Hand-over after the visit to the winter sports venue operator.

They want a patrol and reception robot: an armless, wheeled indoor machine that greets visitors on a touch screen, checks their skin temperature and gives hand sanitizer without being touched. Between visitors it patrols the halls. Reception staff are short, and queues form at the doors. They and similar venues would take about 100 a year at a middle price.

What they need:
- Footprint within 560 x 560 mm, height within 1.5 m, mass within 55 kg. It must turn round on the spot in a 700 mm gap.
- At least 0.7 m/s on smooth, mostly dry floors, and ramps up to 7 degrees. There are no door sills.
- 8 hours on a charge. It recharges by itself at the venue's posts, which have an infrared beacon and two flush contact pads in a flat face, 60 mm apart and 65 mm above the floor.
- A latching stop button in reach of standing staff. It stops within 0.3 m on the level, and stays put on a ramp without power. Staff must be able to wheel it away.
- It must notice low obstacles and stairs.
- Screen centre 1.0 to 1.3 m up, with an angle that can go from upright to 15 degrees back, for seated and standing visitors.
- 800 doses between refills. Staff refill it without tools, and spilt liquid must not reach the electronics.
- With the body held, it bears 250 N on the stop button and 100 N on the head.
- No fasteners visible from the front.

We assemble in house and test there. Around us are the usual job shops for castings, machining, mouldings, sheet work, printed and formed plastics, springs, welding, coating and circuit boards, plus catalogue suppliers of motors, sensors and computers.

**Design reasoning**

The ramp, the turning gap and the push on the head settle the base, so I start there. My mass estimate is 45 kg; I size drives and brakes for 48 kg, and for 8 degrees instead of 7. The slope then pulls with 48 × 9.81 × sin 8° = 66 N.

**Six wheels on a ramp**

Two driven wheels steer by their speed difference. With the driven pair at the front and casters behind, the rear corners would swing on a radius of about 0.45 m, too much for a 700 mm gap. With the pair in the middle and a caster in each corner, the corners sweep about 610 mm. That is the layout: a track of 350 mm, and casters at 178 mm each way.

Six wheels don't all touch a bent floor. At the foot of an 8 degree ramp, fixed drive wheels would hang 178 × sin 8° / 2 = 12 mm in the air. So each motor sits in a milled aluminium carrier that slides on two 10 mm posts, 16 mm down and 15 mm up. The crest of a 7 degree ramp takes 178 × sin 3.5° = 11 mm of that rise; with only 10, the rubber buffers would have to give or a pair of casters would lift. Four springs of 0.81 N/mm, shortened by 32 mm, give 26 N each. With about 37 N of weight in each wheel unit, the tyres bear 178 N. Holding on the slope takes a friction of 66 / 178 = 0.37; at the foot the springs relax, but part of the robot still stands level, so about 0.3 is enough. Stiffer springs would grip better but unload the casters, which share the other 293 N and keep the body steady.

Each wheel needs 66 × 0.0825 / 2 = 2.7 N m on the slope, plus rolling loss. A bought 6.5 inch hub motor gives 5 N m rated and 12 peak, without a gearbox, and 93 rpm on a 165 mm tyre is 0.8 m/s. Its axle has flats, and a steel cap clamps them so that motor torque can't turn it. A geared motor beside the wheel would take the room that the battery needs.

Electric braking fails with the power, so each axle also has a spring-applied brake of 3.5 N m. Together they give 2 × 3.5 / 0.0825 = 85 N: more than the slope, and 1.8 m/s² on the level. From 0.8 m/s that is 0.18 m. A release switch on the rear feeds the brakes straight from the pack, and keeps the drive off while staff push. A flat pack would leave the brakes on, so a socket on the rear lets a small spare battery feed that switch. One of 24 V and 1 Ah must come with the robot, and isn't in the parts list yet; the brakes take 12 W, so it lasts two hours.

**Weight low, frame open**

The floor plate is 6 mm steel, about 7 kg at the lowest place there is. The 6 kg battery stands on it between the wheels. A 3 mm steel bridge ties the guide posts and carries driver and boards. Eight aluminium posts hold the deck, and four slotted 20 x 20 profiles rise from that to a 5 mm shoulder plate. Three folded aluminium shelves carry liquid at the bottom, navigation in the middle and vision at the top. A welded cabinet would be stiff, but closed to the wiring. Laser cut sheet needs no tools at 100 a year, and the cross-drilled profiles set the shelf heights.

The pack holds 25.9 × 35 = 906 Wh. Electronics take 70 W and the drive about 20 W, so nine tenths of it lasts 9 hours. The last tenth is kept for the brake release. Two bronze leaves at the rear meet the post's pads, and ribs stop the dock after 4 mm of spring travel.

**Seeing the floor**

A laser scanner looks out through a slot under the torso. It misses what lies lower, so nine ultrasonic sensors fill in, six of them in the skirt. Four floor sensors in the corner pods look at a spot about 260 mm ahead of the caster's contact. The driver's normal 1 m/s² needs 0.32 m, so a stair drops the brakes as well: 0.18 m, which leaves 0.08 m, or a tenth of a second, for sensing.

**Liquid in a fixed neck**

A nozzle in the head would change its aim with the screen, and its tube would cross the hinge. Nozzle and hand sensor therefore look forward from the fixed neck, 994 mm up, over a dish in the collar. A pump gives 1 ml per hand from a 1 litre bottle. The dish drains to a waste bottle. Both bottles stand in one tray, whose overflow leaves by a hose under the floor plate. The shoulder plate roofs the upper electronics, a curb rings the neck's opening, and seals close the seam between the torso's shells and the gap round the collar. Behind the hatch, which one thumb screw holds, the bottle's coupling unlatches by thumb and the bottle lifts out.

**A head that staff set**

A motorised tilt would need gearing, a sensor and protection for fingers, for an angle that changes a few times a day. I use friction. On each side a disc spring presses the yoke with 470 N on a 36 mm bronze washer. With a mean radius of 12.5 mm and a friction of 0.17, two sides hold 2 × 470 × 0.0125 × 0.17 = 2 N m. A 3 kg head would need its centre 68 mm off the axis to sink. Setting it takes about 16 N at the rim. Stop screws in curved slots end the range at upright and 20 degrees back.

A 100 N push at the top of the rim acts up to 340 mm above the foot of the neck post. A 40 x 2 mm tube has a section modulus of 2,160 mm³, so it sees 16 MPa. The stop button sits on a folded 3 mm steel panel, 45 mm above the shelf: 250 × 45 / (128 × 3² / 6) = 59 MPa. Tube and panel are S235 steel, which yields at 235.

**Covers without screws**

Injection tools for a torso 630 mm high would never pay at this volume. Skirt and torso are vacuum formed ABS with 3 degrees of draft, trimmed on a router. Front panel and hatch come off the torso's tools, so their surfaces match. Formed walls vary, so blocks and bosses are first screwed or pinned to the frame, and each cover is shimmed to its seams and bonded on them. Collar, neck, head rim, pods and strips have undercuts and sensor seats, and are printed in nylon powder and painted. Only the gloss side insert is injection moulded: one shape serves both sides, so one tool makes 200 a year, with the gloss and the hollow pegs moulded in. At about 465 mm long it is still a costly tool for that number.

Two small covers hide screw heads. A visitor who looks down into the scanner's slot would see those on the deck, so a black ABS plate lies 10 mm above it, on four feet that are taped down; it goes in and out through the slot. One who looks up from a seat would see those under the thermal camera's housing, where a printed cover is taped on, placed by two pegs.

**Building and servicing it**

Casters, battery tray and guide posts go on the floor plate, then the carriers with their motors; the posts are tightened once the carriers slide freely. Bridge and boards follow, then the frame with its fitted shelves. Each wheel's motor and brake cables have a loop for the slide. Power rises mostly through bushings on one side and data on the other, and the display's leads pass through the neck post. Covers, neck and head come next. Battery and bottles go in last: the battery leaves through the rear strip's opening, the bottles through the hatch.

**Against the brief**

- Size: met, 496 x 504 mm, and 1,360 mm high with the head upright.
- Mass: met at an estimated 45 kg, and still at 48.
- Turning: met, about 610 mm.
- Speed: met on the level and uphill, 0.8 m/s. Downhill the control board halves it to 0.4, so that it can stop; whether the 0.7 counts there too has to be asked.
- Ramps: torque is met. Grip is to be tested, since friction in the slides can take up to a fifth off the tyres' load. The crest is met: at 7 degrees the wheels want 11 mm of rise and have 15. That is still enough with the casters moved out as below, by 28 mm at most, when the wheels want 206 × sin 3.5° = 13.
- Running time: met by calculation, 9 hours with a new pack. The 8 hours need 8 × 90 / 0.9 = 800 Wh, so an ageing pack has to be changed before it holds less. Docking: contact pitch and height are met, about 60 mm apart and 65 mm up; homing is to be tested.
- Stopping: to be tested. The braking itself takes 0.18 m on the level, which leaves 0.12 m for the brakes to fall in. It needs a friction of 0.48 or more, so a wet floor lengthens it. Down a 7 degree ramp the brakes alone take over half a metre, so the control board halves the speed downhill, which quarters that.
- Holding without power: the brakes are strong enough, 85 N against 66; the tyres' grip is to be tested. Wheeling away: met, and with a flat battery too once the spare one comes with the robot, as long as staff keep it charged and at hand.
- Obstacles and stairs: the sensors are to be tested. A stair just below a ramp gets a slow zone on the map when the robot is set up at the venue. Noticing by touch what the sensors overlook is missed: there is no bumper; a knock shows only in motor current and the inertial sensor. The skirt must get a contact edge that cuts the drive and drops the brakes, on the front and sides only, since at the rear it would hold the dock's contacts off the post. How thick and how soft it must be has to be worked out together with the wider base below, which needs the same room; how hard the robot still hits, also in reverse, has to be tested.
- Screen: met, centre 1.12 to 1.15 m up, 0 to 20 degrees.
- Temperature reading: to be tested.
- Doses: the bottle is large enough, for about 900, since the level sensor stops the pump with some 90 ml left in the bottle; fewer if over 180 ml drips into the waste bottle first. For 800, at most 0.22 ml a dose may drip, which is to be tested.
- Refill without tools: met. Spills: to be tested.
- Stop button: reach is met, 870 mm up at the back. For 250 N the panel has ample strength; shelf and frame are to be load tested. Head, 100 N: the post is far from its limit; the whole path is to be load tested.
- Hidden fasteners: met, with the covers on the deck and under the thermal camera's housing.
- Price: not costed.

One weakness lies outside the targets. Standing free, the robot tips at a steady push of about 65 N on the head at most. The sprung wheels carry 178 of its 441 N, so (441 − 178) × 0.178 / 1.25 = 37 N already lifts a pair of casters. A wider base would help, but would eat the turning gap. It could fall on a child, so the casters must still move out, together with the skirt and its floor sensors, as far as the contact edge leaves room within 560 and 700 mm, and ballast go on the floor plate, within the 55 kg. How much has to be worked out against the tip test for floor-standing equipment, with the springs counted in; ballast costs grip on ramps, and at 55 kg the brakes take 0.21 m from 0.8 m/s, which leaves only 0.05 m for sensing a stair, so every stair then needs the slow zone.

The model that follows has neither the contact edge nor the wider base with its ballast yet. Both, and the open tests, hold up its release.

design.py (build123d, millimetres) builds the pieces and their assembly, and ends with product, the parts list, where each made piece names the folder of its shop programs. Its other words: bodies: what moves as one, the first standing still; joins: how the copies of a body hold; joints: a tree, each at 0 in the pose drawn; stops: copies that meet at the end of a range; rolls: how it runs on the floor; springs: their two ends; cables: drawn only; order: each copy with the way it comes from, and how far; show: about six seconds of the product at work; along: threaded on before the wire is fixed; yearly: how many are made in a year; spec: the ratings, loads, sizes and flows of such a product; drives: what moves each axis. Part 1 of 5:

FILE: design.py
"""Patrol and reception robot. It faces -y; left and right are as a visitor sees them."""

import math
from bisect import bisect
from functools import cache

from build123d import *


# ---------------------------------------------------------------- covers
WALL = 3  # formed ABS
DRAFT = math.tan(math.radians(3))
SEAM = 1  # between two covers
GLUE = 0.3  # bond line
LAP_GLUE = GLUE / 2  # under a lap or a block that is pressed on
TOOL_RUN = 10  # a formed wall runs on past its parting plane, and is trimmed
TRIM_R = 4  # inside corners of routed openings

# A row is one section: height, half width, depth to the front, depth to the back, fullness, shift.
TORSO = [(305, 239.5, 201, 181, 7, 0), (340, 238, 200, 180, 7, 0), (450, 233.5, 196, 177, 7, 0), (570, 228.5, 189, 173, 7, 0),
         (700, 223, 179, 168, 7, 0), (820, 217, 166, 162, 7, 0), (869, 214, 159, 158, 7, 0), (912, 210, 150, 153, 6.8, 0),
         (941, 202, 137, 144, 6.4, 0), (958, 186, 118, 128, 5.6, 0), (967, 155, 92, 102, 4.6, 0), (971, 110, 62, 68, 3.4, 0),
         (973, 55, 30, 32, 2.6, 0)]
HEM = 340
PANEL_TOP, PANEL_HALF_LOW, PANEL_HALF_HIGH = 869, 213, 187
NOTCH_HALF, NOTCH_HEIGHT, NOTCH_TIP = 22, 48, 1
HATCH_TOP, HATCH_HALF = 830, 135
GRIP, GRIP_HOOK, GRIP_LAP, GRIP_POST = (90, 40), 8, 4, (14, 25)  # finger pocket of the hatch
SWITCH_WINDOW, SWITCH_Z = (116, 48), 870
VENT_SIZE, VENT_PITCH, VENT_COUNT = (6, 76), 11, 7
SONAR_D, SONAR_Z, SIDE_SONAR_Z = 18, 573, 530
SONAR_LENGTH, SONAR_SEAT, LEAD_HOLE_D, LEAD_HOLE_Y = 10, 3.3, 16, -14
SEAM_STEM, SEAM_FOOT = 1.3, (10, 1.2)  # T profile between the torso's shells: its stem is squeezed to the seam, and its foot lies under both edges
ANTENNA_W, ANTENNA_T, ANTENNA_Y, ANTENNA_Z, LTE_LENGTH, WIFI_LENGTH = 20, 1, 65, 740, 100, 50  # inside the side walls, 45 or more from any metal

# The skirt's halves part at the front and the back, so its rows give the half depth first.
BASE_Y = -20
SKIRT = [(-15, 251, 250, 250, 6.2, 0), (25, 246, 248, 248, 6.2, 0), (145, 231, 243, 243, 6.3, 0), (265, 216, 238, 238, 6.4, 0),
         (297, 212, 236.5, 236.5, 6.4, 0), (318, 207, 235, 235, 6.5, 0), (331, 200, 233, 233, 6.7, 0),
         (340, 191, 229, 229, 6.9, 0), (350, 172, 212, 212, 6.9, 0)]
SKIRT_LOW, SKIRT_TOP, SKIRT_EDGE = 25, 338, 8
SLOT_Z, SLOT_END = 313, -125  # the laser's slot under the hem
RECESS_SIZE, RECESS_Y, RECESS_Z, BUTTON_Y = (145, 36), -24, 279, -76
STRIP_HALF, STRIP_FLARE, STRIP_PROUD, STRIP_FLANGE = 12, 28, 1.5, 16
HORN_Z, HORN_CAP, HORN_MOUTH, HORN_DEPTH = 224, (46, 28), (36, 20), 8  # the sonar in a strip
HORN_BODY, HORN_NOTCH = (42, 24), (44, 26)
POD_X, POD_Z, POD_OPENING, POD_MOUTH = 160, 125, (58, 26), (52, 21)
POD_YAW, POD_DEPTH, POD_LAP, POD_WALL = 15, 20, 4, 2
DROP_PITCH, DROP_RISE, DROP_SEAT, DROP_EYE_D, DROP_EAR = 32, 3, 36, 7, 11  # it sees the floor 260 ahead of a caster and 40 outside it
DOOR_HALF, DOOR_LAP, DOOR_SKIN, DOOR_PAD = 72, 12, (0.6, 3.4), 4  # the rear strip is the door to the battery and the fuses
STRIP_LUG, STRIP_SCREW_Y, STRIP_PEG, STRIP_PEG_D, STRIP_FLOAT = (15, 5), 180, (62, 222), 8, 1.5
SOCKET_X, SOCKET_Z, RELEASE_Z, MAIN_SWITCH_D, BUTTON_D, RECEIVER_Z = 135, 215, 260, 22, 16, 165
CONTACT_X, CONTACT_Z, CONTACT_T, CONTACT_W, CONTACT_SCREWS = 30, 125, 0.8, 14, (0, 9)
CONTACT_ROOT, CONTACT_CREST, CONTACT_TIP = (-6, 16), (52, 62, 12), (68, 9)  # along the leaf, and off the wall
CONTACT_TRAVEL, DOCK_STOP_X, DOCK_STOP = 4, 46, (6, 50)
BLOCK, BLOCK_Y, BLOCK_HOLE, BLOCK_BEVEL, BLOCK_BOND = (30, 25, 20), (115, 128), 10, 2.5, (0.3, 0.55)

# A side insert's rows: height, half width, fullness, and how far out its crown lies.
INSERT = [(490, 8, 2.4, 229), (494, 19, 2.5, 237), (505, 31, 2.8, 241), (530, 38, 3, 242.5), (620, 41, 3, 239.5),
          (760, 44, 3, 233), (870, 47, 3, 227), (915, 46, 3, 222), (938, 42, 2.8, 214), (951, 33, 2.6, 203), (958, 20, 2.4, 183)]
INSERT_DEPTH, INSERT_WALL = 26, 2.5
INSERT_TIP_X = 192.5  # on the shoulder it ends in a land of 1.2, and runs out to no feather edge
INSERT_PEG, SLEEVE, SLEEVE_HOLE_D = (10, 7.6), (13.2, 9.6, 7), 13.5  # its hollow pegs push into rubber sleeves: outside, bore, length
# The pad high on a side insert; its rows are like the insert's.
SHOULDER_PAD = [(847, 5, 2.6, 229.5), (851, 11, 3, 230.5), (860, 15.5, 3.5, 230.5), (885, 16, 3.5, 229), (910, 15.5, 3.5, 226), (919, 11, 3, 224), (923, 5, 2.6, 222)]
SHOULDER_PAD_DEPTH, SHOULDER_PEG_D, SHOULDER_PEG_Z = 5, 10, 870

COLLAR_RAKE, COLLAR_TOP, COLLAR_EDGE = 0.12, 977, 3  # its top falls toward the front
COLLAR = (933, 86, 142, 80, 2.6, 0)
COLLAR_GAP, COLLAR_SEAL = 2, (3, 6)  # foam tape between the collar and the shells, squeezed by a third: thickness, width
NECK_TOP = 1022
NECK = [(COLLAR_TOP, 79, 55, 55, 3.6, 0), (981, 76.5, 52, 52, 3.8, 0), (990, 75, 50, 50, 4, 0), (1018, 75, 50, 50, 4, 0), (NECK_TOP, 72, 47, 47, 4, 0)]
PRINT_WALL = 2.5
COLLAR_SLOT, COLLAR_SLOT_Z, COLLAR_SLOT_Y = (64, 15), 943, -135
DISH, DISH_Y, DISH_FLOOR, DRAIN_Y = (54, 59), -56, 947, -85
DEPTH_CAMERA, DEPTH_CAMERA_EAR = (60, 11, 17), (38, -124)
FORK_WAY, FORK_CURB, NECK_SCREW, NECK_SEAT = (114, 48), 7, (40, 35), 988
# Nozzle and hand sensor stand in the fixed neck and look level to the front, over the dish. At any tilt, chin and collar lie 20 degrees or more off their axes.
NOZZLE_Z, HAND_SENSOR_X, NOZZLE_D, NOZZLE_PROUD, NECK_UNIT = 994, 14, 6, 3, (9, 12)
NOZZLE_BORE, ORIFICE_D, NOZZLE_ELBOW = 2, 0.4, (8, 14, 7.5)  # the elbow's diameter, its reach, and its depth behind the wall

# The head's own frame: y is up along the face, z runs from the face to the back.
TILT, TILT_RANGE, TILT_Z, TILT_DEPTH = 10, 10, 1127, 68  # set by hand from upright to 20 degrees back
RIM_DEPTH, RIM_LIP, RIM_WEB, RIM_WALL, HEAD_DEPTH, HEAD_WALL = 16, 6, 2.5, 5, 149, 2.5
RIM = [(0, 142, 122.5, 122.5, 3.8, 0), (3, 143.5, 124, 124, 3.8, 0), (8, 144.5, 124.5, 124.5, 3.8, 0), (RIM_DEPTH, 144.5, 124.5, 124.5, 3.8, 0)]
HEAD = [(6, 145, 125, 125, 3.8, 0), (RIM_DEPTH, 144.5, 124.5, 124.5, 3.8, 0), (68, 141.5, 121, 121, 3.8, 0), (104, 134, 112, 112, 3.5, 0),
        (129, 116, 94, 94, 3.2, 0), (143, 90, 71, 71, 3, 0), (HEAD_DEPTH, 64, 54, 54, 3, 0)]
PAINT_T = 0.06  # primer and top coat
FACE, FACE_T = (0, 139.5, 120, 120, 3.8, 0), 2
SCREEN, SCREEN_Y = (217, 136), -3
DISPLAY, DISPLAY_LUG, DISPLAY_LUG_Z = (235, 155, 13.5), (80, 85), 12.5
VESA = 75  # VESA MIS-D 75, four M4
MODULE_Y, MODULE_Z, MODULE_EAR = 100, 9, 14
CAMERA_X, MIC_X, MIC_EAR, MIC_PITCH, LENS_D = 0, -54, 29, 14, 7
DISPLAY_SOCKETS = {"microphones": (-44, 13, 6), "supply": (-22, 9, 9), "video": (0, 15, 6), "uplink": (22, 9, 8), "camera": (44, 13, 6), "thermal": (66, 13, 6)}  # x, width, height
DISPLAY_SOCKET_Y = 62
NECK_NOTCH_HALF, NECK_NOTCH_TOP, NECK_NOTCH_DEPTH = 77, -77, 138
EAR_R, EAR_TIP, EAR_PEG_D = 36, 157, 12
TOP_UNIT, TOP_Y, TOP_Z, TOP_R = (56, 90, 70), 10, 1285, 15
THERMAL_Z, THERMAL_LENS_D, SIGHT_Z, SIGHT_D = 35, 20, 55, 6
STALK, STALK_DEPTH, STALK_BORE, STALK_SCREW_X = (44, 50), 56, 16, 15
TOP_FLOOR, TOP_SCREW, THERMAL_SCREW, THERMAL_SIDE = 3, (20, 37), (8, -31), 28
HOUSING_COVER_T, HOUSING_COVER_PEG, HOUSING_COVER_PEG_D = 5, (20, -29), 4

# ---------------------------------------------------------------- chassis, about the middle of the base
FLOOR_Z, FLOOR_T, DECK_Z, DECK_T, PLATE_INSET = 28, 6, 291, 5, 8
FLOOR_TOP, DECK_TOP = FLOOR_Z + FLOOR_T, DECK_Z + DECK_T
FLOOR_THREAD, FLOOR_EDGE, THREAD_EDGE = 4, 0.5, 0.3  # the floor plate's tapped holes; its chamfer where a hand, cable, hose or peg meets it, and at the threads' mouths
SPACER_D = 16
WHEEL_D, WHEEL_W, TRACK, WHEEL_WELL, WHEEL_WELL_X = 165, 45, 350, (80, 160), 164
AXLE_Z, AXLE_D, AXLE_FLATS, AXLE_END = WHEEL_D / 2, 17, 14, 93
GUIDE_X, GUIDE_Y, GUIDE_D, TRAVEL, DROOP = 107, 42, 10, 15, 16  # the foot of an 8 degree ramp takes 12 of the droop, the crest of a 7 degree one 11 of the travel
SPIGOT_D, SPIGOT_PLAY, SPIGOT_LENGTH, GUIDE_THREAD = 8, 0.03, 2.5, 16.5  # both ends of a guide post stand in reamed holes
BUSH_D, BUSH_LENGTH, BUSH_FLANGE_D, BUSH_FLANGE_T = 16, 16, 22, 3  # DIN 1850 V
BUFFER_D, BUFFER_T = 15, 6
CARRIER, CARRIER_R, CARRIER_Z = (36, 116, 54), 4, FLOOR_TOP + BUFFER_T + DROOP + BUSH_FLANGE_T
CAP, CAP_SCREW, CLAMP_GAP, CAP_THREAD = (36, 50, 10), (9, 17), 1, 13
SPRING_D, SPRING_WIRE, SPRING_COILS, SPRING_FREE = 20, 1.5, 10, 93
BRIDGE, BRIDGE_Z, BRIDGE_T, SEAT_T = (280, 272), 180, 3, 3
SPRING_Z = CARRIER_Z + CARRIER[2] + BUSH_FLANGE_T
SPRING_FITTED = BRIDGE_Z - SEAT_T - SPRING_Z
CASTER_X, CASTER_Y, CASTER_D, CASTER_TRAIL, CASTER_H, CASTER_WELL = 178, 178, 50, 18, 70, 94  # as far out as they swivel clear of the skirt
CASTER_HOLES, CASTER_PLATE_T = (23, 20), 2.5
HAT_T, HAT_LEG, HAT_FOOT, HAT_WIDTH, HAT_HOLES = 3, 50, 78, 58, (66, 20)  # leg, foot and holes from the caster's axis
BATTERY, TRAY_T, TRAY_WIDTH, TRAY_LIP = (114, 320, 100), 1.5, 172, 22
STRAP_Y, STRAP_W, STRAP_SCREW_X = 115, 20, 76
PAD, PAD_FITTED = (70, 14, 3), 2  # foam on the keeper, squeezed by a third: it presses the pack on the tray's lip
STRAP_H, BATTERY_END = BATTERY[2] + 1, BATTERY[1] / 2 + PAD_FITTED
BATTERY_SOCKET_X, PULL_LOOP = 38, (48, 24, 20)
KEEPER_T, KEEPER_FOOT, KEEPER_HALF, KEEPER_SCREW = 3, 26, 40, (26, 17)
DRIVER, DRIVER_Y, DRIVER_HOLES = (150, 97, 31), -86, (68, 35)
BOARD, BOARD_AT, BOARD_HOLES, BOARD_T, STANDOFF = (130, 110), (68, 78), (60, 50), 1.6, 10
FUSE_PEG, FUSE_PEG_D = (8, 46), 2.4
POWER_PLUGS = {"battery": (30, 46), "charge": (47, 47), "dock": (29.5, 14), "socket": (46, 14), "spare": (46, -4), "drive": (-42, -27), "computers": (-14, -37), "release": (-17, -26), "left brake": (-50, -48),
               "right brake": (-40.5, -48), "stop": (-28.5, -48), "on": (-16.5, -48), "gauge": (-7, -48), "12 V": (7.5, -48), "control": (35.5, -48)}
CONTROL_PLUGS = {"power": (-36, -48), "driver": (-9, -48), "front left drop": (4, -48), "front right drop": (17, -48), "front sonars": (32, -48), "right lamp": (46, -48),
                 "left lamp": (-48, 48), "pump": (-37, 48), "rear sonars": (-23, 48), "rear left drop": (-8, 48), "rear right drop": (5, 48), "receiver": (20, 48),
                 "host": (36, 48), "reset": (49, 48), "waste": (-10, 34), "sonar": (17, 36), "hand": (32, 36), "level": (47, 36)}
MOTOR_WAY_X, WAY_D, WAY, SOCKET_DEPTH = 55, 30, (85, 90), 6
LIDAR_Y, LIDAR_D, LIDAR_FOOT, LIDAR_H, LIDAR_HOLES = -130, 76, 18, 41, (20, 20)
DECK_COVER, DECK_COVER_FEET = (12, 2), ((60, -186), (150, -125))  # height and sheet; it stays under the laser's slot
LAMP_X, LAMP, LAMP_WAY_Y, LAMP_WAY_D = 220, (10, 150, 3), 88, 12
TUBE_WAY_D, NECK_WAY_X = 20, 55
BARB_D, FITTING_D, NIPPLE = 3, 9, (5, 3, 12)  # barb and push-in fitting for tube 4 x 2.5; nipple for the drain 6 x 4: outside, bore, length
STEM, STEM_GROOVE = (7, 10), (6, 3, 5)  # the quick coupling's stem on a bottle's cap: diameter, height; its groove: diameter, from, to
COUPLING, COUPLING_PORT = (16, 22), (22, 16)  # its body: diameter, height; the end of its barb: reach, height
OVERFLOW, OVERFLOW_HOSE_D, OUTLET = (8, 6, 12), 10, (-80, 178)  # nipple for hose 10 x 7; the hose passes deck and floor behind the boards and beside the battery

# ---------------------------------------------------------------- frame
UPRIGHT, UPRIGHT_AT, UPRIGHT_THREAD = 20, (150, 110), 15  # 20 x 20 profile, slot 6
SLOT_W, SLOT_LIP, SLOT_ROOM, SLOT_DEPTH = 6.2, 1.8, 11, 6.1
CORNER, CORNER_T, CORNER_HOLE = 28, 3, 18  # corner bracket 28 x 28 for that profile
SHOULDER_Z, SHOULDER_T, SHOULDER = 921, 5, (324, 244)
SHOULDER_TOP, CAMERA_WAY = SHOULDER_Z + SHOULDER_T, (22, -100)
SHELF_Z, SHELF_T, SHELF_FLANGE, SHELF_SCREW_DROP, WING_W = (375, 600, 825), 3, 30, 17, 80
SHELF_HALF = (UPRIGHT_AT[0] - UPRIGHT / 2 - 1, UPRIGHT_AT[1] + UPRIGHT / 2 + SHELF_T)
FIX_Z = [z - SHELF_SCREW_DROP for z in SHELF_Z]
BOSS, SIDE_BOSS, SIDE_BOSS_Y, SIDE_BEVEL, PANEL_BOSS_X, HATCH_BOSS_X, BOSS_FLOOR = 20, 18, 22, 3, 110, 80, 6
BOSS_HOLE, BOSS_WELL_D, PIN_D, PIN_OUT, HEM_WING = 14, 13, 6, 12, 222
SPEAKER, SPEAKER_AT, SPEAKER_HOLES, SPEAKER_D = (66, 66, 30), (90, -70), (27, 27), 50
PUMP, PUMP_Y, PUMP_HOLES = (44, 64, 44), -50, (15, 22)
BOTTLE, BOTTLE_Y, CRADLE_H, CRADLE_LUG = (105, 85, 130), 55, 28, (40, 52)
WASTE, WASTE_AT, LEVEL_SENSOR, WASTE_LEVEL = (56, 105), (-85, 20), (30, 20, 8), 80  # the waste bottle reads full at 180 ml
BOTTLE_CAP, WASTE_CAP, SUMP_AT, SUMP_D, STANDPIPE_H = 20, 15, (-63, 52), 26, 8
COMPUTER, COMPUTER_HOLES, NAV_AT, VISION_AT = (128, 110, 50), (VESA / 2, VESA / 2), (0, -10), (-65, -5)
VISION_SOCKETS = {"supply": (-52, 10, 10), "network": (-34, 16, 14), "video": (-12, 15, 6), "USB 1": (10, 14, 15), "USB 2": (31, 14, 15), "speakers": (51, 15, 8)}  # x, width, height
ROUTER, ROUTER_AT, ROUTER_HOLES, SMA, SMA_PITCH = (90, 60, 25), (75, -25), (35, 20), (6.35, 8), 25  # three SMA sockets in its front
FAN, FAN_T, FAN_HOLES, FAN_Y, FAN_H = 80, 25, 71.5 / 2, 112, 56  # 80 mm fan, holes 71.5 apart
BRACKET_T, FAN_FOOT, FAN_SCREW = 2, 52, (28, 70)
SWITCH_T, SWITCH_Y, SWITCH_HALF, SWITCH_FOOT, SWITCH_SCREW, SWITCH_H = 3, 148, 64, 70, (46, 100), 76  # it bears 250 N on the stop button
STOP_D, SWITCH_PITCH = 22.3, 39  # IEC 60947-5-1 hole for the stop button
POST_D, POST_WALL, POST_FLANGE, POST_FLANGE_T, POST_SCREW = 40, 2, (92, 56), 4, (36, 18)
FORK_T, FORK_W, FORK_DEPTH, FORK_DROP = 3, 110, 44, 64
FRICTION_D, FRICTION_T, PIVOT_D, PIVOT_HEAD, PIVOT_THREAD, PIVOT_ENTRY = 36, 1.5, 8, (17, 4), 12, 2
DISC, DISC_FITTED, WASHER = (20, 8.2, 0.7), 1, (12, 6.4, 1.6)  # disc spring, 1.35 high when free: with 470 N a side the head holds 2 N m, and is set without lifting a caster
STOP_R, STOP_HEAD_D, STOP_PLAY = 30, 7, 0.4
YOKE_T, YOKE_HALF_H, YOKE_REACH = 2, 47, 95
YOKE_Z, YOKE_X = FACE_T + RIM_WEB + DISPLAY[2], FORK_W / 2 + FRICTION_T
PILLAR_AF, PILLAR_STUD, PILLAR_THREAD = 10, 8, 10
PIVOT_RELIEF, PILLAR_RELIEF = (4.6, 2), (3, 1.5)  # behind the threads: diameter, width
PILLAR_LENGTH = HEAD_DEPTH - HEAD_WALL - YOKE_Z - YOKE_T

CLEAR = {2.2: 2.6, 2.9: 3.3, 3: 3.4, 4: 4.5, 5: 5.5, 6: 6.6}  # ISO 273, medium
PILOT = {2.2: 1.7, 2.9: 2.3}
PITCH = {3: 0.5, 4: 0.7, 5: 0.8, 6: 1.0}
CLINCH = {3: 4.2, 4: 5.4, 5: 6.4}
INSERT_D = {3: 4, 4: 5}
LARGE_WASHER = (15, 5.3, 2)  # DIN 7349, M5
LEAD_IN = 0.5

UP, DOWN, LEFT, RIGHT, FRONT, BACK = (0, 0, 1), (0, 0, -1), (-1, 0, 0), (1, 0, 0), (0, -1, 0), (0, 1, 0)
STANDING, HANGING = (Align.CENTER, Align.CENTER, Align.MIN), (Align.CENTER, Align.CENTER, Align.MAX)
SIDES = (-1, 1)
HANDS, ENDS = {"left": -1, "right": 1}, {"front": -1, "rear": 1}


# ---------------------------------------------------------------- patterns and skins
def four(x, y):
    return [(-x, -y), (x, -y), (-x, y), (x, y)]


def pair(x, y=0):
    return [(-x, y), (x, y)]


def around(centre, spots):
    return [(centre[0] + x, centre[1] + y) for x, y in spots]


def at(point, way=UP, across=None):
    """The place at point whose z axis runs along way."""
    return Plane(origin=point, z_dir=way, x_dir=across or (BACK if abs(Vector(way).normalized().X) > 0.9 else None)).location


def smooth(rows, count):
    """Rows at even steps, on curves through the given ones that never overshoot."""
    steps = [math.hypot(b[0] - a[0], (b[1] - a[1]) / 2 + (b[2] - a[2] + b[3] - a[3]) / 4 + (b[5] - a[5]) / 2) for a, b in zip(rows, rows[1:])]
    rates = [[(v - u) / h for u, v in zip(a, b)] for a, b, h in zip(rows, rows[1:], steps)]
    slopes = [rates[0], *([2 * p * q / (p + q) if p * q > 0 else 0 for p, q in zip(a, b)] for a, b in zip(rates, rates[1:])), rates[-1]]
    out = []
    for i in range(count):
        s, k = i * sum(steps) / (count - 1), 0
        while k < len(steps) - 1 and s > steps[k]:
            s, k = s - steps[k], k + 1
        t, h = s / steps[k], steps[k]
        out.append([(1 + 2 * t) * (1 - t) ** 2 * a + t * (1 - t) ** 2 * h * p + t * t * (3 - 2 * t) * b + t * t * (t - 1) * h * q
                    for a, b, p, q in zip(rows[k], rows[k + 1], slopes[k], slopes[k + 1])])
    return out


def row_at(rows, z):
    fine = smooth(rows, 240)
    k = min(max(bisect([r[0] for r in fine], z), 1), len(fine) - 1)
    share = (z - fine[k - 1][0]) / (fine[k][0] - fine[k - 1][0])
    return [a + (b - a) * share for a, b in zip(fine[k - 1], fine[k])]


def wall_at(rows, column, z):
    """How far out a wall lies at that height, and how much it leans in for each millimetre."""
    return row_at(rows, z)[column], (row_at(rows, z - 5)[column] - row_at(rows, z + 5)[column]) / 10


def oval(row, turn, draft, side):
    """A point of a section. Past its parting plane a half section runs on straight."""
    _, half, front, back, fullness, shift = row
    c, s = math.cos(turn), math.sin(turn)
    if side * s < 0:
        y = s * (back if side > 0 else front)
        return Vector(math.copysign(half + draft * abs(y), c), y + shift)
    r = (abs(c) ** fullness + abs(s) ** fullness) ** (-1 / fullness)
    y = (back if s > 0 else front) * r * s
    return Vector((half - draft * abs(y)) * r * c, y + shift)


def section(row, inset=0, side=0, draft=0, z=0, rake=0):
    """One section as a face; side 1 or -1 gives its back or its front half."""
    if side:
        past = math.asin(TOOL_RUN / row[3 if side > 0 else 2])
        turns = [(side < 0) * math.pi - past + k * (math.pi + 2 * past) / 28 for k in range(29)]
    else:
        turns = [k * math.pi / 20 for k in range(40)]
    points = []
    for turn in turns:
        way = (oval(row, turn + 1e-4, draft, side) - oval(row, turn - 1e-4, draft, side)).normalized()
        point = oval(row, turn, draft, side) + Vector(-way.Y, way.X) * inset
        y = row[5] - side * TOOL_RUN if side and turn in (turns[0], turns[-1]) else point.Y
        points.append(Vector(point.X, y, z + rake * y))
    curve = Edge.make_spline(points, periodic=not side, parameters=list(range(len(points) + (not side))))
    return Face(Wire([curve, Edge.make_line(points[-1], points[0])] if side else [curve]))


def skin(rows, count, inset=0, side=0, draft=0, rake=0, crown=0, lid=0):
    """A solid lofted through rows, or the room that lies inset inside it. crown drafts what faces up; lid lowers its last section."""
    fine, faces = smooth(rows, count), []
    for k, row in enumerate(fine):
        low, high = fine[max(k - 1, 0)], fine[min(k + 1, count - 1)]
        deep = 2 if side < 0 else 3
        lean = math.atan2((low[1] - high[1] + low[deep] - high[deep] + low[5] - high[5]) / 2, high[0] - low[0])
        z = row[0] - max(inset * math.sin(lean), lid * (k == count - 1)) if lid else row[0] - inset * math.sin(lean)
        faces.append(section(row, inset * math.cos(lean), side, draft, z, rake - side * crown * math.sin(lean)))
    return Solid.make_loft([face.outer_wire() for face in faces])


@cache
def torso_skin(side, inset=0):
    return skin(TORSO, 44, inset, side, DRAFT, crown=DRAFT)


@cache
def skirt_skin(side, inset=0):
    return skin(SKIRT, 36, inset, 1, DRAFT).rotate(Axis.Z, -90 * side)


@cache
def head_skin(inset=0):
    return skin(HEAD, 22, inset, lid=max(inset, 0))


@cache
def insert_skin(inset=0):
    rows = [(z, half, INSERT_DEPTH, INSERT_DEPTH, fullness, out - INSERT_DEPTH) for z, half, fullness, out in INSERT]
    return skin(rows, 50, inset, 1).rotate(Axis.Z, -90)


@cache
def insert_seat():
    """The torso's right side, on which a side insert lies."""
    faces, fine = [], smooth(TORSO, 44)
    for low, row, high in zip(fine[3:], fine[4:], fine[5:]):
        lean = math.atan2(low[1] - high[1], high[0] - low[0])
        if row[1] > 130:
            out, ridge = Vector(math.cos(lean), 0, math.sin(lean)), Vector(row[1], 0, row[0])
            corners = [(GLUE, 0), (GLUE - 80 * DRAFT, 80), (-25, 80), (-25, -80), (GLUE - 80 * DRAFT, -80)]
            faces.append(Wire.make_polygon([ridge + out * h + Vector(0, y, 0) for h, y in corners]))
    with BuildPart() as seat:
        with BuildSketch(Plane.XZ):
            Polygon((140, TORSO[2][0]), (TORSO[2][1] - 15, TORSO[2][0]), (190, TORSO[7][0]), (172, TORSO[9][0] - 8), (140, TORSO[9][0] - 8), align=None)
        extrude(amount=76, both=True)
        add(Solid.make_loft(faces))
    return seat.part


def plate_outline(z):
    """The skirt's outline at that height, less the room for its wall and the strips."""
    return section(row_at(SKIRT, z), PLATE_INSET, 0, DRAFT).rotate(Axis.Z, 90)


def bent(points, thickness, radius, plane):
    """The section of bent sheet whose middle runs through points."""
    with BuildSketch(plane) as profile:
        with BuildLine():
            FilletPolyline(*points, radius=radius + thickness / 2)
        trace(line_width=thickness)
    return profile.sketch


def ring(outer, bore, height):
    with BuildPart() as part:
        Cylinder(outer / 2, height, align=STANDING)
        Cylinder(bore / 2, height, align=STANDING, mode=Mode.SUBTRACT)
    return part.part


def turned(points):
    """A solid of revolution about z from its (radius, height) corners."""
    with BuildPart() as part:
        with BuildSketch(Plane.XZ):
            with BuildLine():
                Polyline(*points, close=True)
            make_face()
        revolve(axis=Axis.Z)
    return part.part


# ---------------------------------------------------------------- places that follow from the sizes
BASE = Pos(0, BASE_Y, 0)
TILT_AXIS = Vector(0, 0, TILT_Z)
HEAD_BACK = Vector(0, math.cos(math.radians(TILT)), -math.sin(math.radians(TILT)))
HEAD_AT = at(TILT_AXIS - HEAD_BACK * TILT_DEPTH, HEAD_BACK, LEFT)
TOP_AT = Pos(0, TOP_Y, TOP_Z)
GUIDES, CASTERS, UPRIGHTS = four(GUIDE_X, GUIDE_Y), four(CASTER_X, CASTER_Y), four(*UPRIGHT_AT)
CORNER_SCREWS = four(UPRIGHT_AT[0], UPRIGHT_AT[1] - UPRIGHT / 2 - CORNER_HOLE)
SPACERS = four(CASTER_X - HAT_HOLES[0], CASTER_Y) + four(CASTER_X, CASTER_Y - HAT_HOLES[0])  # each stands on a foot of a caster bracket
HAT_SCREWS = [spot for k in SIDES for spot in four(CASTER_X - HAT_HOLES[0], CASTER_Y + k * HAT_HOLES[1]) + four(CASTER_X + k * HAT_HOLES[1], CASTER_Y - HAT_HOLES[0])]
STRAP_SCREWS, KEEPER_SCREWS = four(STRAP_SCREW_X, STRAP_Y), around((0, BATTERY_END), pair(*KEEPER_SCREW))
FLOOR_TAPPED = HAT_SCREWS + STRAP_SCREWS + KEEPER_SCREWS
STRIP_SCREWS, STRIP_PEGS = [(0, side * STRIP_SCREW_Y) for side in SIDES], {-1: [(0, -STRIP_PEG[1])], 1: pair(*STRIP_PEG)}
DRIVER_SCREWS, LIDAR_SCREWS = around((0, DRIVER_Y), four(*DRIVER_HOLES)), around((0, LIDAR_Y), four(*LIDAR_HOLES))
BOARD_SCREWS = [spot for board in pair(*BOARD_AT) for spot in around(board, four(*BOARD_HOLES))]
SPEAKER_SCREWS = [spot for speaker in pair(*SPEAKER_AT) for spot in around(speaker, four(*SPEAKER_HOLES))]
PUMP_SCREWS, CRADLE_SCREWS = around((0, PUMP_Y), four(*PUMP_HOLES)), around((0, BOTTLE_Y), four(*CRADLE_LUG))
NAV_SCREWS, VISION_SCREWS = around(NAV_AT, four(*COMPUTER_HOLES)), around(VISION_AT, four(*COMPUTER_HOLES))
ROUTER_SCREWS = around(ROUTER_AT, four(*ROUTER_HOLES))
VESA_HOLES, DISPLAY_LUGS = around((0, 0), four(VESA / 2, VESA / 2)), around((0, SCREEN_Y), four(*DISPLAY_LUG))
MODULE_SCREWS = around((CAMERA_X, MODULE_Y), pair(MODULE_EAR)) + around((MIC_X, MODULE_Y), pair(MIC_EAR))
MIC_PORTS = [(MIC_X + (k - 1.5) * MIC_PITCH, MODULE_Y) for k in range(4)]
BLOCK_Z = (FLOOR_TOP, DECK_Z - BLOCK[2])


def block_at(sx, sy, z):
    """A skirt block: its x axis points at the wall, and its origin lies under its screw."""
    _, depth, width, _, n, _ = row_at(SKIRT, z + BLOCK[2] / 2)
    level = BLOCK_Z.index(z)
    share = BLOCK_Y[level] / (depth - DRAFT * width)
    out = Vector(sx, sy * width / (depth - DRAFT * width) * share ** (n - 1) / (1 - share ** n) ** (1 - 1 / n)).normalized()
    return at(Vector(sx * width * (1 - share ** n) ** (1 / n), sy * BLOCK_Y[level], z) - out * (WALL + BLOCK_BOND[level] + BLOCK[0] - BLOCK_HOLE), UP, out)


def block_screws(z):
    return [tuple(block_at(sx, sy, z).position)[:2] for sx, sy in four(1, 1)]


def skirt_depth(x, z):
    """How far the skirt's front and back walls lie from the middle of the base."""
    _, depth, width, _, n, _ = row_at(SKIRT, z)
    return (depth - DRAFT * abs(x)) * (1 - (abs(x) / width) ** n) ** (1 / n)


def on_skirt(end, x, z, proud=0):
    """A place on the skirt's front or back wall, facing out; its x axis points down."""
    sweep, lean = (skirt_depth(x - 1, z) - skirt_depth(x + 1, z)) / 2, (skirt_depth(x, z - 5) - skirt_depth(x, z + 5)) / 10
    out = Vector(sweep, end, lean).normalized()
    return at(Vector(x, end * skirt_depth(x, z), z) + out * proud, out, Vector(0, end * lean, -1))


def strip_sonar_at(end):
    return on_skirt(end, 0, HORN_Z, -HORN_DEPTH) * Rot(0, 0, 90)


def pod_at(side):
    """The mouth of a front sensor pod; z looks out and y up."""
    return at((side * POD_X, -skirt_depth(POD_X, POD_Z), POD_Z), FRONT, RIGHT) * Rot(0, side * POD_YAW, 0)


def drop_sensor_at(side):
    """Its seat in a front pod; it looks along -z, down through the pod's mouth."""
    return pod_at(side) * Pos(0, DROP_RISE, 0) * Rot(180 + DROP_PITCH, 0, 0) * Pos(0, 0, DROP_SEAT)


def contact_at(side):
    return on_skirt(1, side * CONTACT_X, CONTACT_Z, DOOR_PAD)


def behind_recess(side):
    """The outer face of the plate behind a side recess."""
    width, lean = wall_at(SKIRT, 2, RECESS_Z)
    return at((side * (width - WALL - 2 * GLUE), RECESS_Y, RECESS_Z), (side, 0, lean), BACK)


def on_torso(side, z):
    """A place on the middle of the front panel or the hatch, facing out."""
    depth, lean = wall_at(TORSO, 2 if side < 0 else 3, z)
    return at((0, side * depth, z), (0, side, lean), RIGHT)


def torso_side(z):
    return row_at(TORSO, z)[1] - DRAFT * SIDE_BOSS_Y


def wing_reach(z):
    return round(torso_side(z) - WALL - LAP_GLUE - SIDE_BOSS, 1)


def hem_block_at(sx, end):
    """A block under a wing of the bottom shelf, for the hem of the front or the rear shell."""
    z, out = SHELF_Z[0] - SHELF_T - BLOCK[2], Vector(sx, end * DRAFT).normalized()
    return at(Vector(sx * torso_side(z + BLOCK[2] / 2), end * SIDE_BOSS_Y, z) - out * (WALL + LAP_GLUE + BLOCK[0] - BLOCK_HOLE), UP, out)


def hem_screws():
    return [tuple(hem_block_at(sx, end).position)[:2] for sx, end in four(1, 1)]


def boss_size(side, z):
    """Length and bevel of a boss between a shelf and the front panel or the hatch."""
    depth, lean = wall_at(TORSO, 2 if side < 0 else 3, z)
    share = ((PANEL_BOSS_X if side < 0 else HATCH_BOSS_X) + BOSS / 2) / (row_at(TORSO, z)[1] - DRAFT * depth)
    fullness = row_at(TORSO, z)[4]
    return round(depth * (1 - share ** fullness) ** (1 / fullness) - WALL - LAP_GLUE - SHELF_HALF[1], 1), round(math.degrees(math.atan(lean)) * 2) / 2


def in_neck(x):
    """A place inside the neck's front wall; z points out."""
    return at((x, PRINT_WALL - NECK[2][2], NOZZLE_Z), FRONT, RIGHT)


def antenna_at(side, end):
    """A place inside a side wall of the front or the rear shell; z points in."""
    half, lean = wall_at(TORSO, 1, ANTENNA_Z)
    return at((side * (half - DRAFT * ANTENNA_Y - WALL - 0.1), end * ANTENNA_Y, ANTENNA_Z), (-side, -end * DRAFT, -lean), (-side * end * DRAFT, 1, 0))


def skirt_holes(side):
    """For the main switch and the brake release on the left, and the charge and spare sockets on the right: place, diameter."""
    units = [(SOCKET_Z, MAIN_SWITCH_D if side < 0 else BUTTON_D), (RELEASE_Z, BUTTON_D)]
    return [(on_skirt(1, side * SOCKET_X, z), thread + 0.5) for z, thread in units]


def on_crown():
    """Where the stalk stands on the head, in the head's frame."""
    height, lean = wall_at(HEAD, 3, STALK_DEPTH)
    return at((0, height, STALK_DEPTH), (0, 1, lean), RIGHT)


SIDE_SONAR_X = next(out for z, _, _, out in INSERT if z == SIDE_SONAR_Z)


# ---------------------------------------------------------------- base covers
def recess_outline():
    with BuildSketch(Plane.YZ) as recess:
        with Locations((RECESS_Y, RECESS_Z)):
            SlotOverall(*RECESS_SIZE)
    return recess.sketch


def oval_opening(x, z, size, grow=0):
    """As seen along y."""
    with BuildSketch(Plane.XZ) as opening:
        with Locations((x, z)):
            SlotOverall(size[0] + 2 * grow, size[1] + 2 * grow)
    return opening.sketch


def skirt_half(side):
    with BuildPart() as skirt:
        add(skirt_skin(side))
        add(skirt_skin(side, WALL), mode=Mode.SUBTRACT)
        with Locations((side * (SKIRT_EDGE + 150), 0, SKIRT_LOW)):
            Box(300, 600, SKIRT_TOP - SKIRT_LOW, align=STANDING, mode=Mode.INTERSECT)
        with Locations((0, SLOT_END - 100, SLOT_Z)):
            Box(600, 200, 50, align=STANDING, mode=Mode.SUBTRACT)
        with Locations((0, 150, 0)):  # for the door
            Box(2 * DOOR_HALF, 300, HEM, align=STANDING, mode=Mode.SUBTRACT)
        extrude(recess_outline(), amount=300, dir=(side, 0, 0), mode=Mode.SUBTRACT)
        extrude(oval_opening(side * POD_X, POD_Z, POD_OPENING), amount=300, both=True, mode=Mode.SUBTRACT)
        extrude(oval_opening(0, HORN_Z, HORN_NOTCH), amount=300, dir=FRONT, mode=Mode.SUBTRACT)
        for spot, diameter in skirt_holes(side):
            with Locations(spot):
                Cylinder(diameter / 2, 20, mode=Mode.SUBTRACT)
    return skirt.part


def make_left_skirt():
    return skirt_half(-1)


def make_right_skirt():
    return skirt_half(1)


def horn(mouth, depth, run):
    """The hollow that flares from a sonar's face, z = 0, to an oval mouth at depth and so far beyond, and the sonar's bore."""
    throat = (SONAR_D + 3, SONAR_D + 1)
    with BuildPart() as hollow:
        with BuildSketch():
            SlotOverall(*throat)
        with BuildSketch(Plane.XY.offset(depth + run)):
            SlotOverall(*[near + (far - near) * (depth + run) / depth for near, far in zip(throat, mouth)])
        loft()
        Cylinder(SONAR_D / 2, SONAR_SEAT, align=HANGING)
    return hollow.part


def sensor_pod(side):
    """Bonded into a front corner of the skirt, or turned round into a rear one: a horn for a sonar, and over it the seat of a drop sensor."""
    face, seat = pod_at(side) * Pos(0, 0, -POD_DEPTH), drop_sensor_at(side)
    with BuildPart() as spigot:
        extrude(oval_opening(side * POD_X, POD_Z, POD_OPENING, -GLUE), amount=300, dir=FRONT)
        add(skirt_skin(side), mode=Mode.INTERSECT)
        add(skirt_skin(side, WALL + 1), mode=Mode.SUBTRACT)
    with BuildPart() as body:
        with BuildSketch(Plane(face).offset(-SONAR_SEAT)):
            SlotOverall(SONAR_D + 5, SONAR_D + 4.5)
        with BuildSketch(Plane(pod_at(side))):
            SlotOverall(POD_MOUTH[0] + 3 * POD_WALL, POD_MOUTH[1] + 2 * POD_WALL)
        loft()
        with Locations(seat):
            Box(2 * DROP_EAR + 7, DROP_EYE_D + 3, DROP_SEAT - 12, align=HANGING)
        add(skirt_skin(side, WALL + GLUE + POD_WALL / 2), mode=Mode.INTERSECT)
    with BuildPart() as pod:
        extrude(oval_opening(side * POD_X, POD_Z, POD_OPENING, POD_LAP), amount=300, dir=FRONT)
        add(skirt_skin(side, WALL + LAP_GLUE), mode=Mode.INTERSECT)
        add(skirt_skin(side, WALL + GLUE + POD_WALL), mode=Mode.SUBTRACT)
        add([spigot.part, body.part])
        add(face * horn(POD_MOUTH, POD_DEPTH, 5), mode=Mode.SUBTRACT)
        with Locations(seat):
            Cylinder(DROP_EYE_D / 2, DROP_SEAT, align=HANGING, mode=Mode.SUBTRACT)
            with Locations(*pair(DROP_EAR)):
                Cylinder(PILOT[2.9] / 2, 9, align=HANGING, mode=Mode.SUBTRACT)
    return pod.part


def make_left_sensor_pod():
    return sensor_pod(-1)


def make_right_sensor_pod():
    return sensor_pod(1)


def strip_band(end, top, inner, outer, x=0):
    """A band that follows the skirt's front or back wall at x, between two distances from its outside."""
    heights = [SKIRT_LOW + (top - SKIRT_LOW) * math.sin(k * math.pi / 32) for k in range(17)]
    with BuildSketch(Plane.YZ.offset(x)) as band:
        with BuildLine():
            near, far = (Spline(*[(end * (row_at(SKIRT, z)[1] - DRAFT * abs(x) + out), z) for z in heights]) for out in (inner, outer))
            Line(near @ 0, far @ 0)
            Line(near @ 1, far @ 1)
        make_face()
    return band.sketch


def strip_lugs(end, root):
    """A lug that is screwed on the deck, and feet whose pegs drop into the floor plate and leave the height free. Each ends root outside the skirt."""
    width, height = STRIP_LUG
    with BuildPart() as lugs:
        for (x, y), z in [(STRIP_SCREWS[end > 0], DECK_TOP), *[(peg, FLOOR_TOP + STRIP_FLOAT) for peg in STRIP_PEGS[end]]]:
            wall, heel = skirt_depth(x, z + height) + root, abs(y) - 7
            with Locations((x, end * (wall + heel) / 2, z)):
                Box(width, wall - heel, height, align=STANDING)
        with Locations((*STRIP_SCREWS[end > 0], DECK_TOP)):
            Cylinder(CLEAR[4] / 2, height, align=STANDING, mode=Mode.SUBTRACT)
        with Locations(*[(x, y, FLOOR_Z) for x, y in STRIP_PEGS[end]]):
            add(turned([(0, 0), (STRIP_PEG_D / 2 - 1.5, 0), (STRIP_PEG_D / 2, 1.5), (STRIP_PEG_D / 2, FLOOR_T + STRIP_FLOAT), (0, FLOOR_T + STRIP_FLOAT)]))
    return lugs.part


def horn_body(end, root):
    with BuildPart() as body:
        with BuildSketch(Plane(strip_sonar_at(end)).offset(-SONAR_SEAT)):
            SlotOverall(*HORN_BODY)
        extrude(amount=SONAR_SEAT + HORN_DEPTH + root)
    return body.part


def make_front_strip():
    """An H section that takes the edges of both skirt halves, with the horn of a sonar."""
    with BuildPart() as strip:
        extrude(strip_band(-1, SLOT_Z, -0.1, STRIP_PROUD), amount=STRIP_FLARE, both=True)
        with BuildSketch(Plane.XZ):
            with BuildLine():
                Polyline((0, SLOT_Z), (0, SKIRT_LOW), (STRIP_HALF, SKIRT_LOW), (STRIP_HALF, SLOT_Z - 36))
                TangentArc((STRIP_HALF, SLOT_Z - 36), (STRIP_FLARE, SLOT_Z - 6), tangent=(0, 1))
                Polyline((STRIP_FLARE, SLOT_Z - 6), (STRIP_FLARE, SLOT_Z), (0, SLOT_Z))
            make_face()
            mirror(about=Plane.YZ)
            with Locations((0, HORN_Z)):
                SlotOverall(*HORN_CAP)
        extrude(amount=300, both=True, mode=Mode.INTERSECT)
        extrude(strip_band(-1, SLOT_Z, -WALL - 2.4, 0.5), amount=SKIRT_EDGE - SEAM / 2, both=True)
        extrude(strip_band(-1, DECK_Z, -WALL - 3.6, -WALL - 1.2), amount=STRIP_FLANGE, both=True)
        add([strip_lugs(-1, -WALL), horn_body(-1, 0.7)])
        add(strip_sonar_at(-1) * horn(HORN_MOUTH, HORN_DEPTH, 4), mode=Mode.SUBTRACT)
    return strip.part


def make_rear_strip():
    """The base's door: it laps both skirt halves, and carries the dock's contacts, their stops and a sonar."""
    top, (gap, out) = SKIRT_TOP - 1, DOOR_SKIN
    crest = (contact_at(1) * Pos(CONTACT_CREST[1], 0, CONTACT_CREST[2] + CONTACT_T / 2)).position
    with BuildPart() as door:
        for side in SIDES:
            along = Vector(side, -DRAFT, 0)
            extrude(strip_band(1, top, gap, out), amount=(DOOR_HALF + DOOR_LAP) * along.length, dir=along)
            extrude(strip_band(1, DECK_Z, -WALL - 3, gap + 1, side * (DOOR_HALF - SEAM / 2)), amount=PRINT_WALL, dir=(-side, 0, 0))
            with Locations(contact_at(side) * Pos(sum(CONTACT_ROOT) / 2 - 1, 0, 0)):
                Box(CONTACT_ROOT[1] - CONTACT_ROOT[0], CONTACT_W + 2, DOOR_PAD, align=HANGING)
            with BuildSketch(Plane.YZ.offset(side * DOCK_STOP_X)):
                low, high = crest.Z - DOCK_STOP[1] / 2, crest.Z + DOCK_STOP[1] / 2
                Polygon((skirt_depth(DOCK_STOP_X, low) + out - 1, low), (crest.Y - CONTACT_TRAVEL, low), (crest.Y - CONTACT_TRAVEL, high),
                        (skirt_depth(DOCK_STOP_X, high + 15) + out - 1, high + 15), align=None)
            extrude(amount=DOCK_STOP[0] / 2, both=True)
        add([strip_lugs(1, out - 1), horn_body(1, gap + 1)])
        add(strip_sonar_at(1) * horn(HORN_MOUTH, HORN_DEPTH, 5), mode=Mode.SUBTRACT)
        with Locations(on_skirt(1, 0, RECEIVER_Z, DOOR_PAD)):
            Cylinder(BUTTON_D / 2 + 5, DOOR_PAD + 1, align=HANGING)
            Cylinder(BUTTON_D / 2 + 0.25, 20, mode=Mode.SUBTRACT)
        with Locations(*[contact_at(side) * Pos(x, 0, 0) for side in SIDES for x in CONTACT_SCREWS]):
            Cylinder(CLEAR[3] / 2, 20, mode=Mode.SUBTRACT)
    return door.part


def make_skirt_block():
    reach, lean = BLOCK[0] - BLOCK_HOLE, math.tan(math.radians(BLOCK_BEVEL)) * BLOCK[2] / 2
    with BuildPart() as block:
        with BuildSketch(Plane.XZ):
            Polygon((-BLOCK_HOLE, 0), (reach + lean, 0), (reach - lean, BLOCK[2]), (-BLOCK_HOLE, BLOCK[2]), align=None)
        extrude(amount=BLOCK[1] / 2, both=True)
        Cylinder(INSERT_D[4] / 2, BLOCK[2], align=STANDING, mode=Mode.SUBTRACT)
    return block.part


def make_recess_plate():
    with BuildPart() as plate:
        with BuildSketch():
            SlotOverall(RECESS_SIZE[0] + 12, RECESS_SIZE[1] + 12)
            with Locations((BUTTON_Y - RECESS_Y, 0)):
                Circle(BUTTON_D / 2 + 0.2, mode=Mode.SUBTRACT)
        extrude(amount=-WALL)
    return plate.part


def make_dock_contact():  # it stands free until the dock presses it in
    *crest, height = CONTACT_CREST
    with BuildPart() as contact:
        extrude(bent([*[(x, CONTACT_T / 2) for x in CONTACT_ROOT], *[(x, height) for x in crest], CONTACT_TIP], CONTACT_T, 2, Plane.XZ), amount=CONTACT_W / 2, both=True)
        with Locations(*[(x, 0) for x in CONTACT_SCREWS]):
            Cylinder(CLEAR[3] / 2, 4, mode=Mode.SUBTRACT)
    return contact.part


# ---------------------------------------------------------------- torso covers
@cache
def torso_half(side):
    """One formed half, trimmed at the hem and at the seam."""
    with BuildPart() as half:
        add(torso_skin(side))
        add(torso_skin(side, WALL), mode=Mode.SUBTRACT)
        with Locations((0, side * (SEAM / 2 + 150), HEM)):
            Box(600, 300, 700, align=STANDING, mode=Mode.INTERSECT)
    return half.part


def door_outline(side, inset=0, past=1):
    """The opening for the front panel or the hatch, as seen along y."""
    top, low, high = (PANEL_TOP, PANEL_HALF_LOW, PANEL_HALF_HIGH) if side < 0 else (HATCH_TOP, HATCH_HALF, HATCH_HALF)
    low += (low - high) * past / (top - HEM)
    with BuildSketch(Plane.XZ) as door:
        Polygon((inset - low, HEM - past), (low - inset, HEM - past), (high - inset, top - inset), (inset - high, top - inset), align=None)
        fillet(door.vertices().group_by(Axis.Y)[-1], TRIM_R - inset)
    return door.sketch

def notch_outline():
    with BuildSketch(Plane.XZ) as notch:
        with BuildLine():
            Polyline((0, HEM + NOTCH_HEIGHT), (0, HEM - 1), (NOTCH_HALF, HEM - 1))
            TangentArc((NOTCH_TIP, HEM + NOTCH_HEIGHT - NOTCH_TIP), (NOTCH_HALF, HEM - 1), tangent=(0, -1))
            RadiusArc((0, HEM + NOTCH_HEIGHT), (NOTCH_TIP, HEM + NOTCH_HEIGHT - NOTCH_TIP), NOTCH_TIP)  # the tip keeps the cutter's radius
        make_face()
        mirror(about=Plane.YZ)
    return notch.sketch


def collar_opening():
    return section(COLLAR, -COLLAR_GAP)


def switch_window():
    with BuildSketch(Plane.XZ) as window:
        with Locations((0, SWITCH_Z)):
            RectangleRounded(*SWITCH_WINDOW, 2 * TRIM_R)
    return window.sketch


def torso_shell(side):
    with BuildPart() as shell:
        add(torso_half(side))
        extrude(door_outline(side), amount=250, dir=(0, side, 0), mode=Mode.SUBTRACT)
        with BuildSketch(Plane.XY.offset(PANEL_TOP + 35)):
            add(collar_opening())
        extrude(amount=100, dir=UP, mode=Mode.SUBTRACT)
        with Locations(*[at((0, side * SIDE_BOSS_Y, z), RIGHT) for z in FIX_Z[1:]]):  # under the side inserts
            Cylinder(SLEEVE_HOLE_D / 2, 600, mode=Mode.SUBTRACT)
        if side < 0:
            with Locations(at((0, LEAD_HOLE_Y, SIDE_SONAR_Z), RIGHT)):  # for the side sonars' leads
                Cylinder(LEAD_HOLE_D / 2, 600, mode=Mode.SUBTRACT)
        else:
            extrude(switch_window(), amount=250, dir=BACK, mode=Mode.SUBTRACT)
    return shell.part


def make_front_shell():
    return torso_shell(-1)


def make_rear_shell():
    return torso_shell(1)


def seam_band(near, far):
    """A band along the shells' seam on the right, between two depths under their outside."""
    fine = smooth(TORSO, 44)
    ridge = [(Vector(row[1], row[0]), Vector(high[0] - low[0], low[1] - high[1]).normalized()) for low, row, high in zip(fine, fine[1:], fine[2:])]
    with BuildSketch(Plane.XZ) as band:
        with BuildLine():
            outer, inner = (Spline(*[point - out * depth for point, out in ridge]) for depth in (near, far))
            Line(outer @ 0, inner @ 0)
            Line(outer @ 1, inner @ 1)
        make_face()
    return band.sketch


def make_seam_seal():  # from the collar's seal over the shoulder and down to the hem
    under = WALL + GLUE
    with BuildPart() as seal:
        extrude(seam_band(GLUE, under + SEAM_FOOT[1] / 2), amount=SEAM_STEM / 2, both=True)
        extrude(seam_band(under, under + SEAM_FOOT[1]), amount=SEAM_FOOT[0] / 2, both=True)
        with Locations((COLLAR[1] + COLLAR_SEAL[0], 0, HEM)):
            Box(200, 20, 700, align=(Align.MIN, Align.CENTER, Align.MIN), mode=Mode.INTERSECT)
    return seal.part


def make_front_panel():
    with BuildPart() as panel:
        add(torso_half(-1))
        with BuildSketch(Plane.XZ.offset(60)):
            add(Plane.XZ.to_local_coords(door_outline(-1, 1.5 * SEAM)))
        extrude(amount=200, dir=FRONT, mode=Mode.INTERSECT)
        extrude(notch_outline(), amount=250, dir=FRONT, mode=Mode.SUBTRACT)
        with Locations(on_torso(-1, SONAR_Z)):
            Cylinder(SONAR_D / 2, 20, mode=Mode.SUBTRACT)
    return panel.part


def vent_spots():
    return [((k - (VENT_COUNT - 1) / 2) * VENT_PITCH, SHELF_Z[1] + FAN_H) for k in range(VENT_COUNT)]


def grip_opening():
    with BuildSketch(Plane.XZ) as opening:
        with Locations((0, FIX_Z[1])):
            RectangleRounded(*GRIP, 2 * TRIM_R)
    return opening.sketch


def make_hatch():
    with BuildPart() as hatch:
        add(torso_half(1))
        extrude(door_outline(1, 1.5 * SEAM), amount=250, dir=BACK, mode=Mode.INTERSECT)
        with BuildSketch(Plane.XZ):
            with Locations(*vent_spots()):
                SlotOverall(VENT_SIZE[1], VENT_SIZE[0], rotation=90)
        extrude(amount=-250, mode=Mode.SUBTRACT)
        extrude(grip_opening(), amount=250, dir=BACK, mode=Mode.SUBTRACT)
    return hatch.part


def make_hatch_grip():
    """A cup behind the hatch's opening, whose upper edge the fingers hook under. The thumb screw passes its post, which stands on the middle shelf's flange."""
    depth, lean = wall_at(TORSO, 3, FIX_Z[1])
    wall = Plane((0, 0, depth - WALL - LAP_GLUE - SHELF_HALF[1]), x_dir=RIGHT, z_dir=(0, lean, 1))

    def pocket(grow):
        with BuildSketch(mode=Mode.PRIVATE) as outline:
            with Locations((0, GRIP_HOOK / 2)):
                RectangleRounded(GRIP[0] + 2 * grow, GRIP[1] + GRIP_HOOK + 2 * grow, 2 * TRIM_R + grow)
        return outline.sketch

    with BuildPart() as grip:
        Cylinder(GRIP_POST[0] / 2, GRIP_POST[1], align=STANDING)
        extrude(Pos(0, 0, GRIP_POST[1] - PRINT_WALL) * pocket(PRINT_WALL), amount=50)
        split(bisect_by=wall, keep=Keep.BOTTOM)
        extrude(wall * pocket(PRINT_WALL + GRIP_LAP), amount=-PRINT_WALL)
        extrude(Pos(0, 0, GRIP_POST[1]) * pocket(0), amount=50, mode=Mode.SUBTRACT)
        Cylinder(CLEAR[5] / 2, GRIP_POST[1], align=STANDING, mode=Mode.SUBTRACT)
    return grip.part


def bonded_boss(length, bevel, hole, depth, across=0, well=0):
    """Square ABS bar, flat at z = 0 and sawn to the slope of its wall. It is fixed to the frame first, and its cover is then bonded on it."""
    with BuildPart() as boss:
        Box(BOSS, BOSS, length + 5, align=STANDING)
        split(bisect_by=Plane((0, 0, length), z_dir=(-math.tan(math.radians(bevel)), -math.tan(math.radians(across)), 1)), keep=Keep.BOTTOM)
        Cylinder(hole / 2, depth, align=STANDING, mode=Mode.SUBTRACT)
        if well:
            with Locations((0, 0, depth)):
                Cylinder(well / 2, length, align=STANDING, mode=Mode.SUBTRACT)
    return boss.part


def make_side_boss():
    return bonded_boss(SIDE_BOSS, SIDE_BEVEL, CLEAR[4], BOSS_FLOOR, SIDE_BEVEL, BOSS_WELL_D)


def make_lower_panel_boss():
    return bonded_boss(*boss_size(-1, FIX_Z[0]), INSERT_D[4], BOSS_HOLE)


def make_upper_panel_boss():
    return bonded_boss(*boss_size(-1, FIX_Z[2]), INSERT_D[4], BOSS_HOLE)


def make_lower_hatch_boss():
    return bonded_boss(*boss_size(1, FIX_Z[0]), PIN_D, BOSS_HOLE)


def make_upper_hatch_boss():
    return bonded_boss(*boss_size(1, FIX_Z[2]), PIN_D, BOSS_HOLE)


SLEEVE_Z = SIDE_BOSS - SLEEVE[2] - 0.5


@cache
def insert_pegs():
    """The side insert's four hollow pegs."""
    outer, bore = (d / 2 for d in INSERT_PEG)
    with BuildPart() as pegs:
        with Locations(*[at((wing_reach(z) + SLEEVE_Z, y, z), RIGHT) for z in FIX_Z[1:] for y in (-SIDE_BOSS_Y, SIDE_BOSS_Y)]):
            add(turned([(bore, 0), (outer - 0.7, 0), (outer, 1.2), (outer + 0.3, 35), (bore - 0.3, 35)]))
        add(insert_skin(INSERT_WALL / 2), mode=Mode.INTERSECT)
    return pegs.part


def insert_crown(z):
    return at((next(out for height, _, _, out in INSERT if height == z), 0, z), RIGHT)


def insert_holes():
    """For the sonar, and for the peg of the shoulder pad."""
    return [insert_crown(z) * Solid.make_cylinder(d / 2, 12, Plane.XY.offset(-7)) for z, d in ((SIDE_SONAR_Z, SONAR_D), (SHOULDER_PEG_Z, SHOULDER_PEG_D))]


def make_side_insert():
    with BuildPart() as insert:
        add(insert_skin())
        add(insert_skin(INSERT_WALL), mode=Mode.SUBTRACT)
        add(insert_seat(), mode=Mode.SUBTRACT)
        split(bisect_by=Plane.YZ.offset(INSERT_TIP_X))
        add(insert_pegs())
        add(insert_holes(), mode=Mode.SUBTRACT)
    return insert.part


def make_shoulder_pad():
    rows = [(z, half, SHOULDER_PAD_DEPTH, SHOULDER_PAD_DEPTH, fullness, out - SHOULDER_PAD_DEPTH) for z, half, fullness, out in SHOULDER_PAD]
    with BuildPart() as pad:
        add(skin(rows, 30).rotate(Axis.Z, -90))
        add(insert_skin(-LAP_GLUE), mode=Mode.SUBTRACT)
        with Locations(insert_crown(SHOULDER_PEG_Z)):  # locating peg
            Cylinder(SHOULDER_PEG_D / 2 - 0.2, 4)
    return pad.part


def dish_outline(grow=0):
    with BuildSketch() as dish:
        with Locations((0, DISH_Y)):
            Ellipse(DISH[0] + grow, DISH[1] + grow)
        with Locations((0, DISH_Y + grow + 50)):
            Rectangle(200, 100, mode=Mode.SUBTRACT)
        fillet(dish.vertices().group_by(Axis.Y)[-1], 6 + grow)
    return dish.sketch
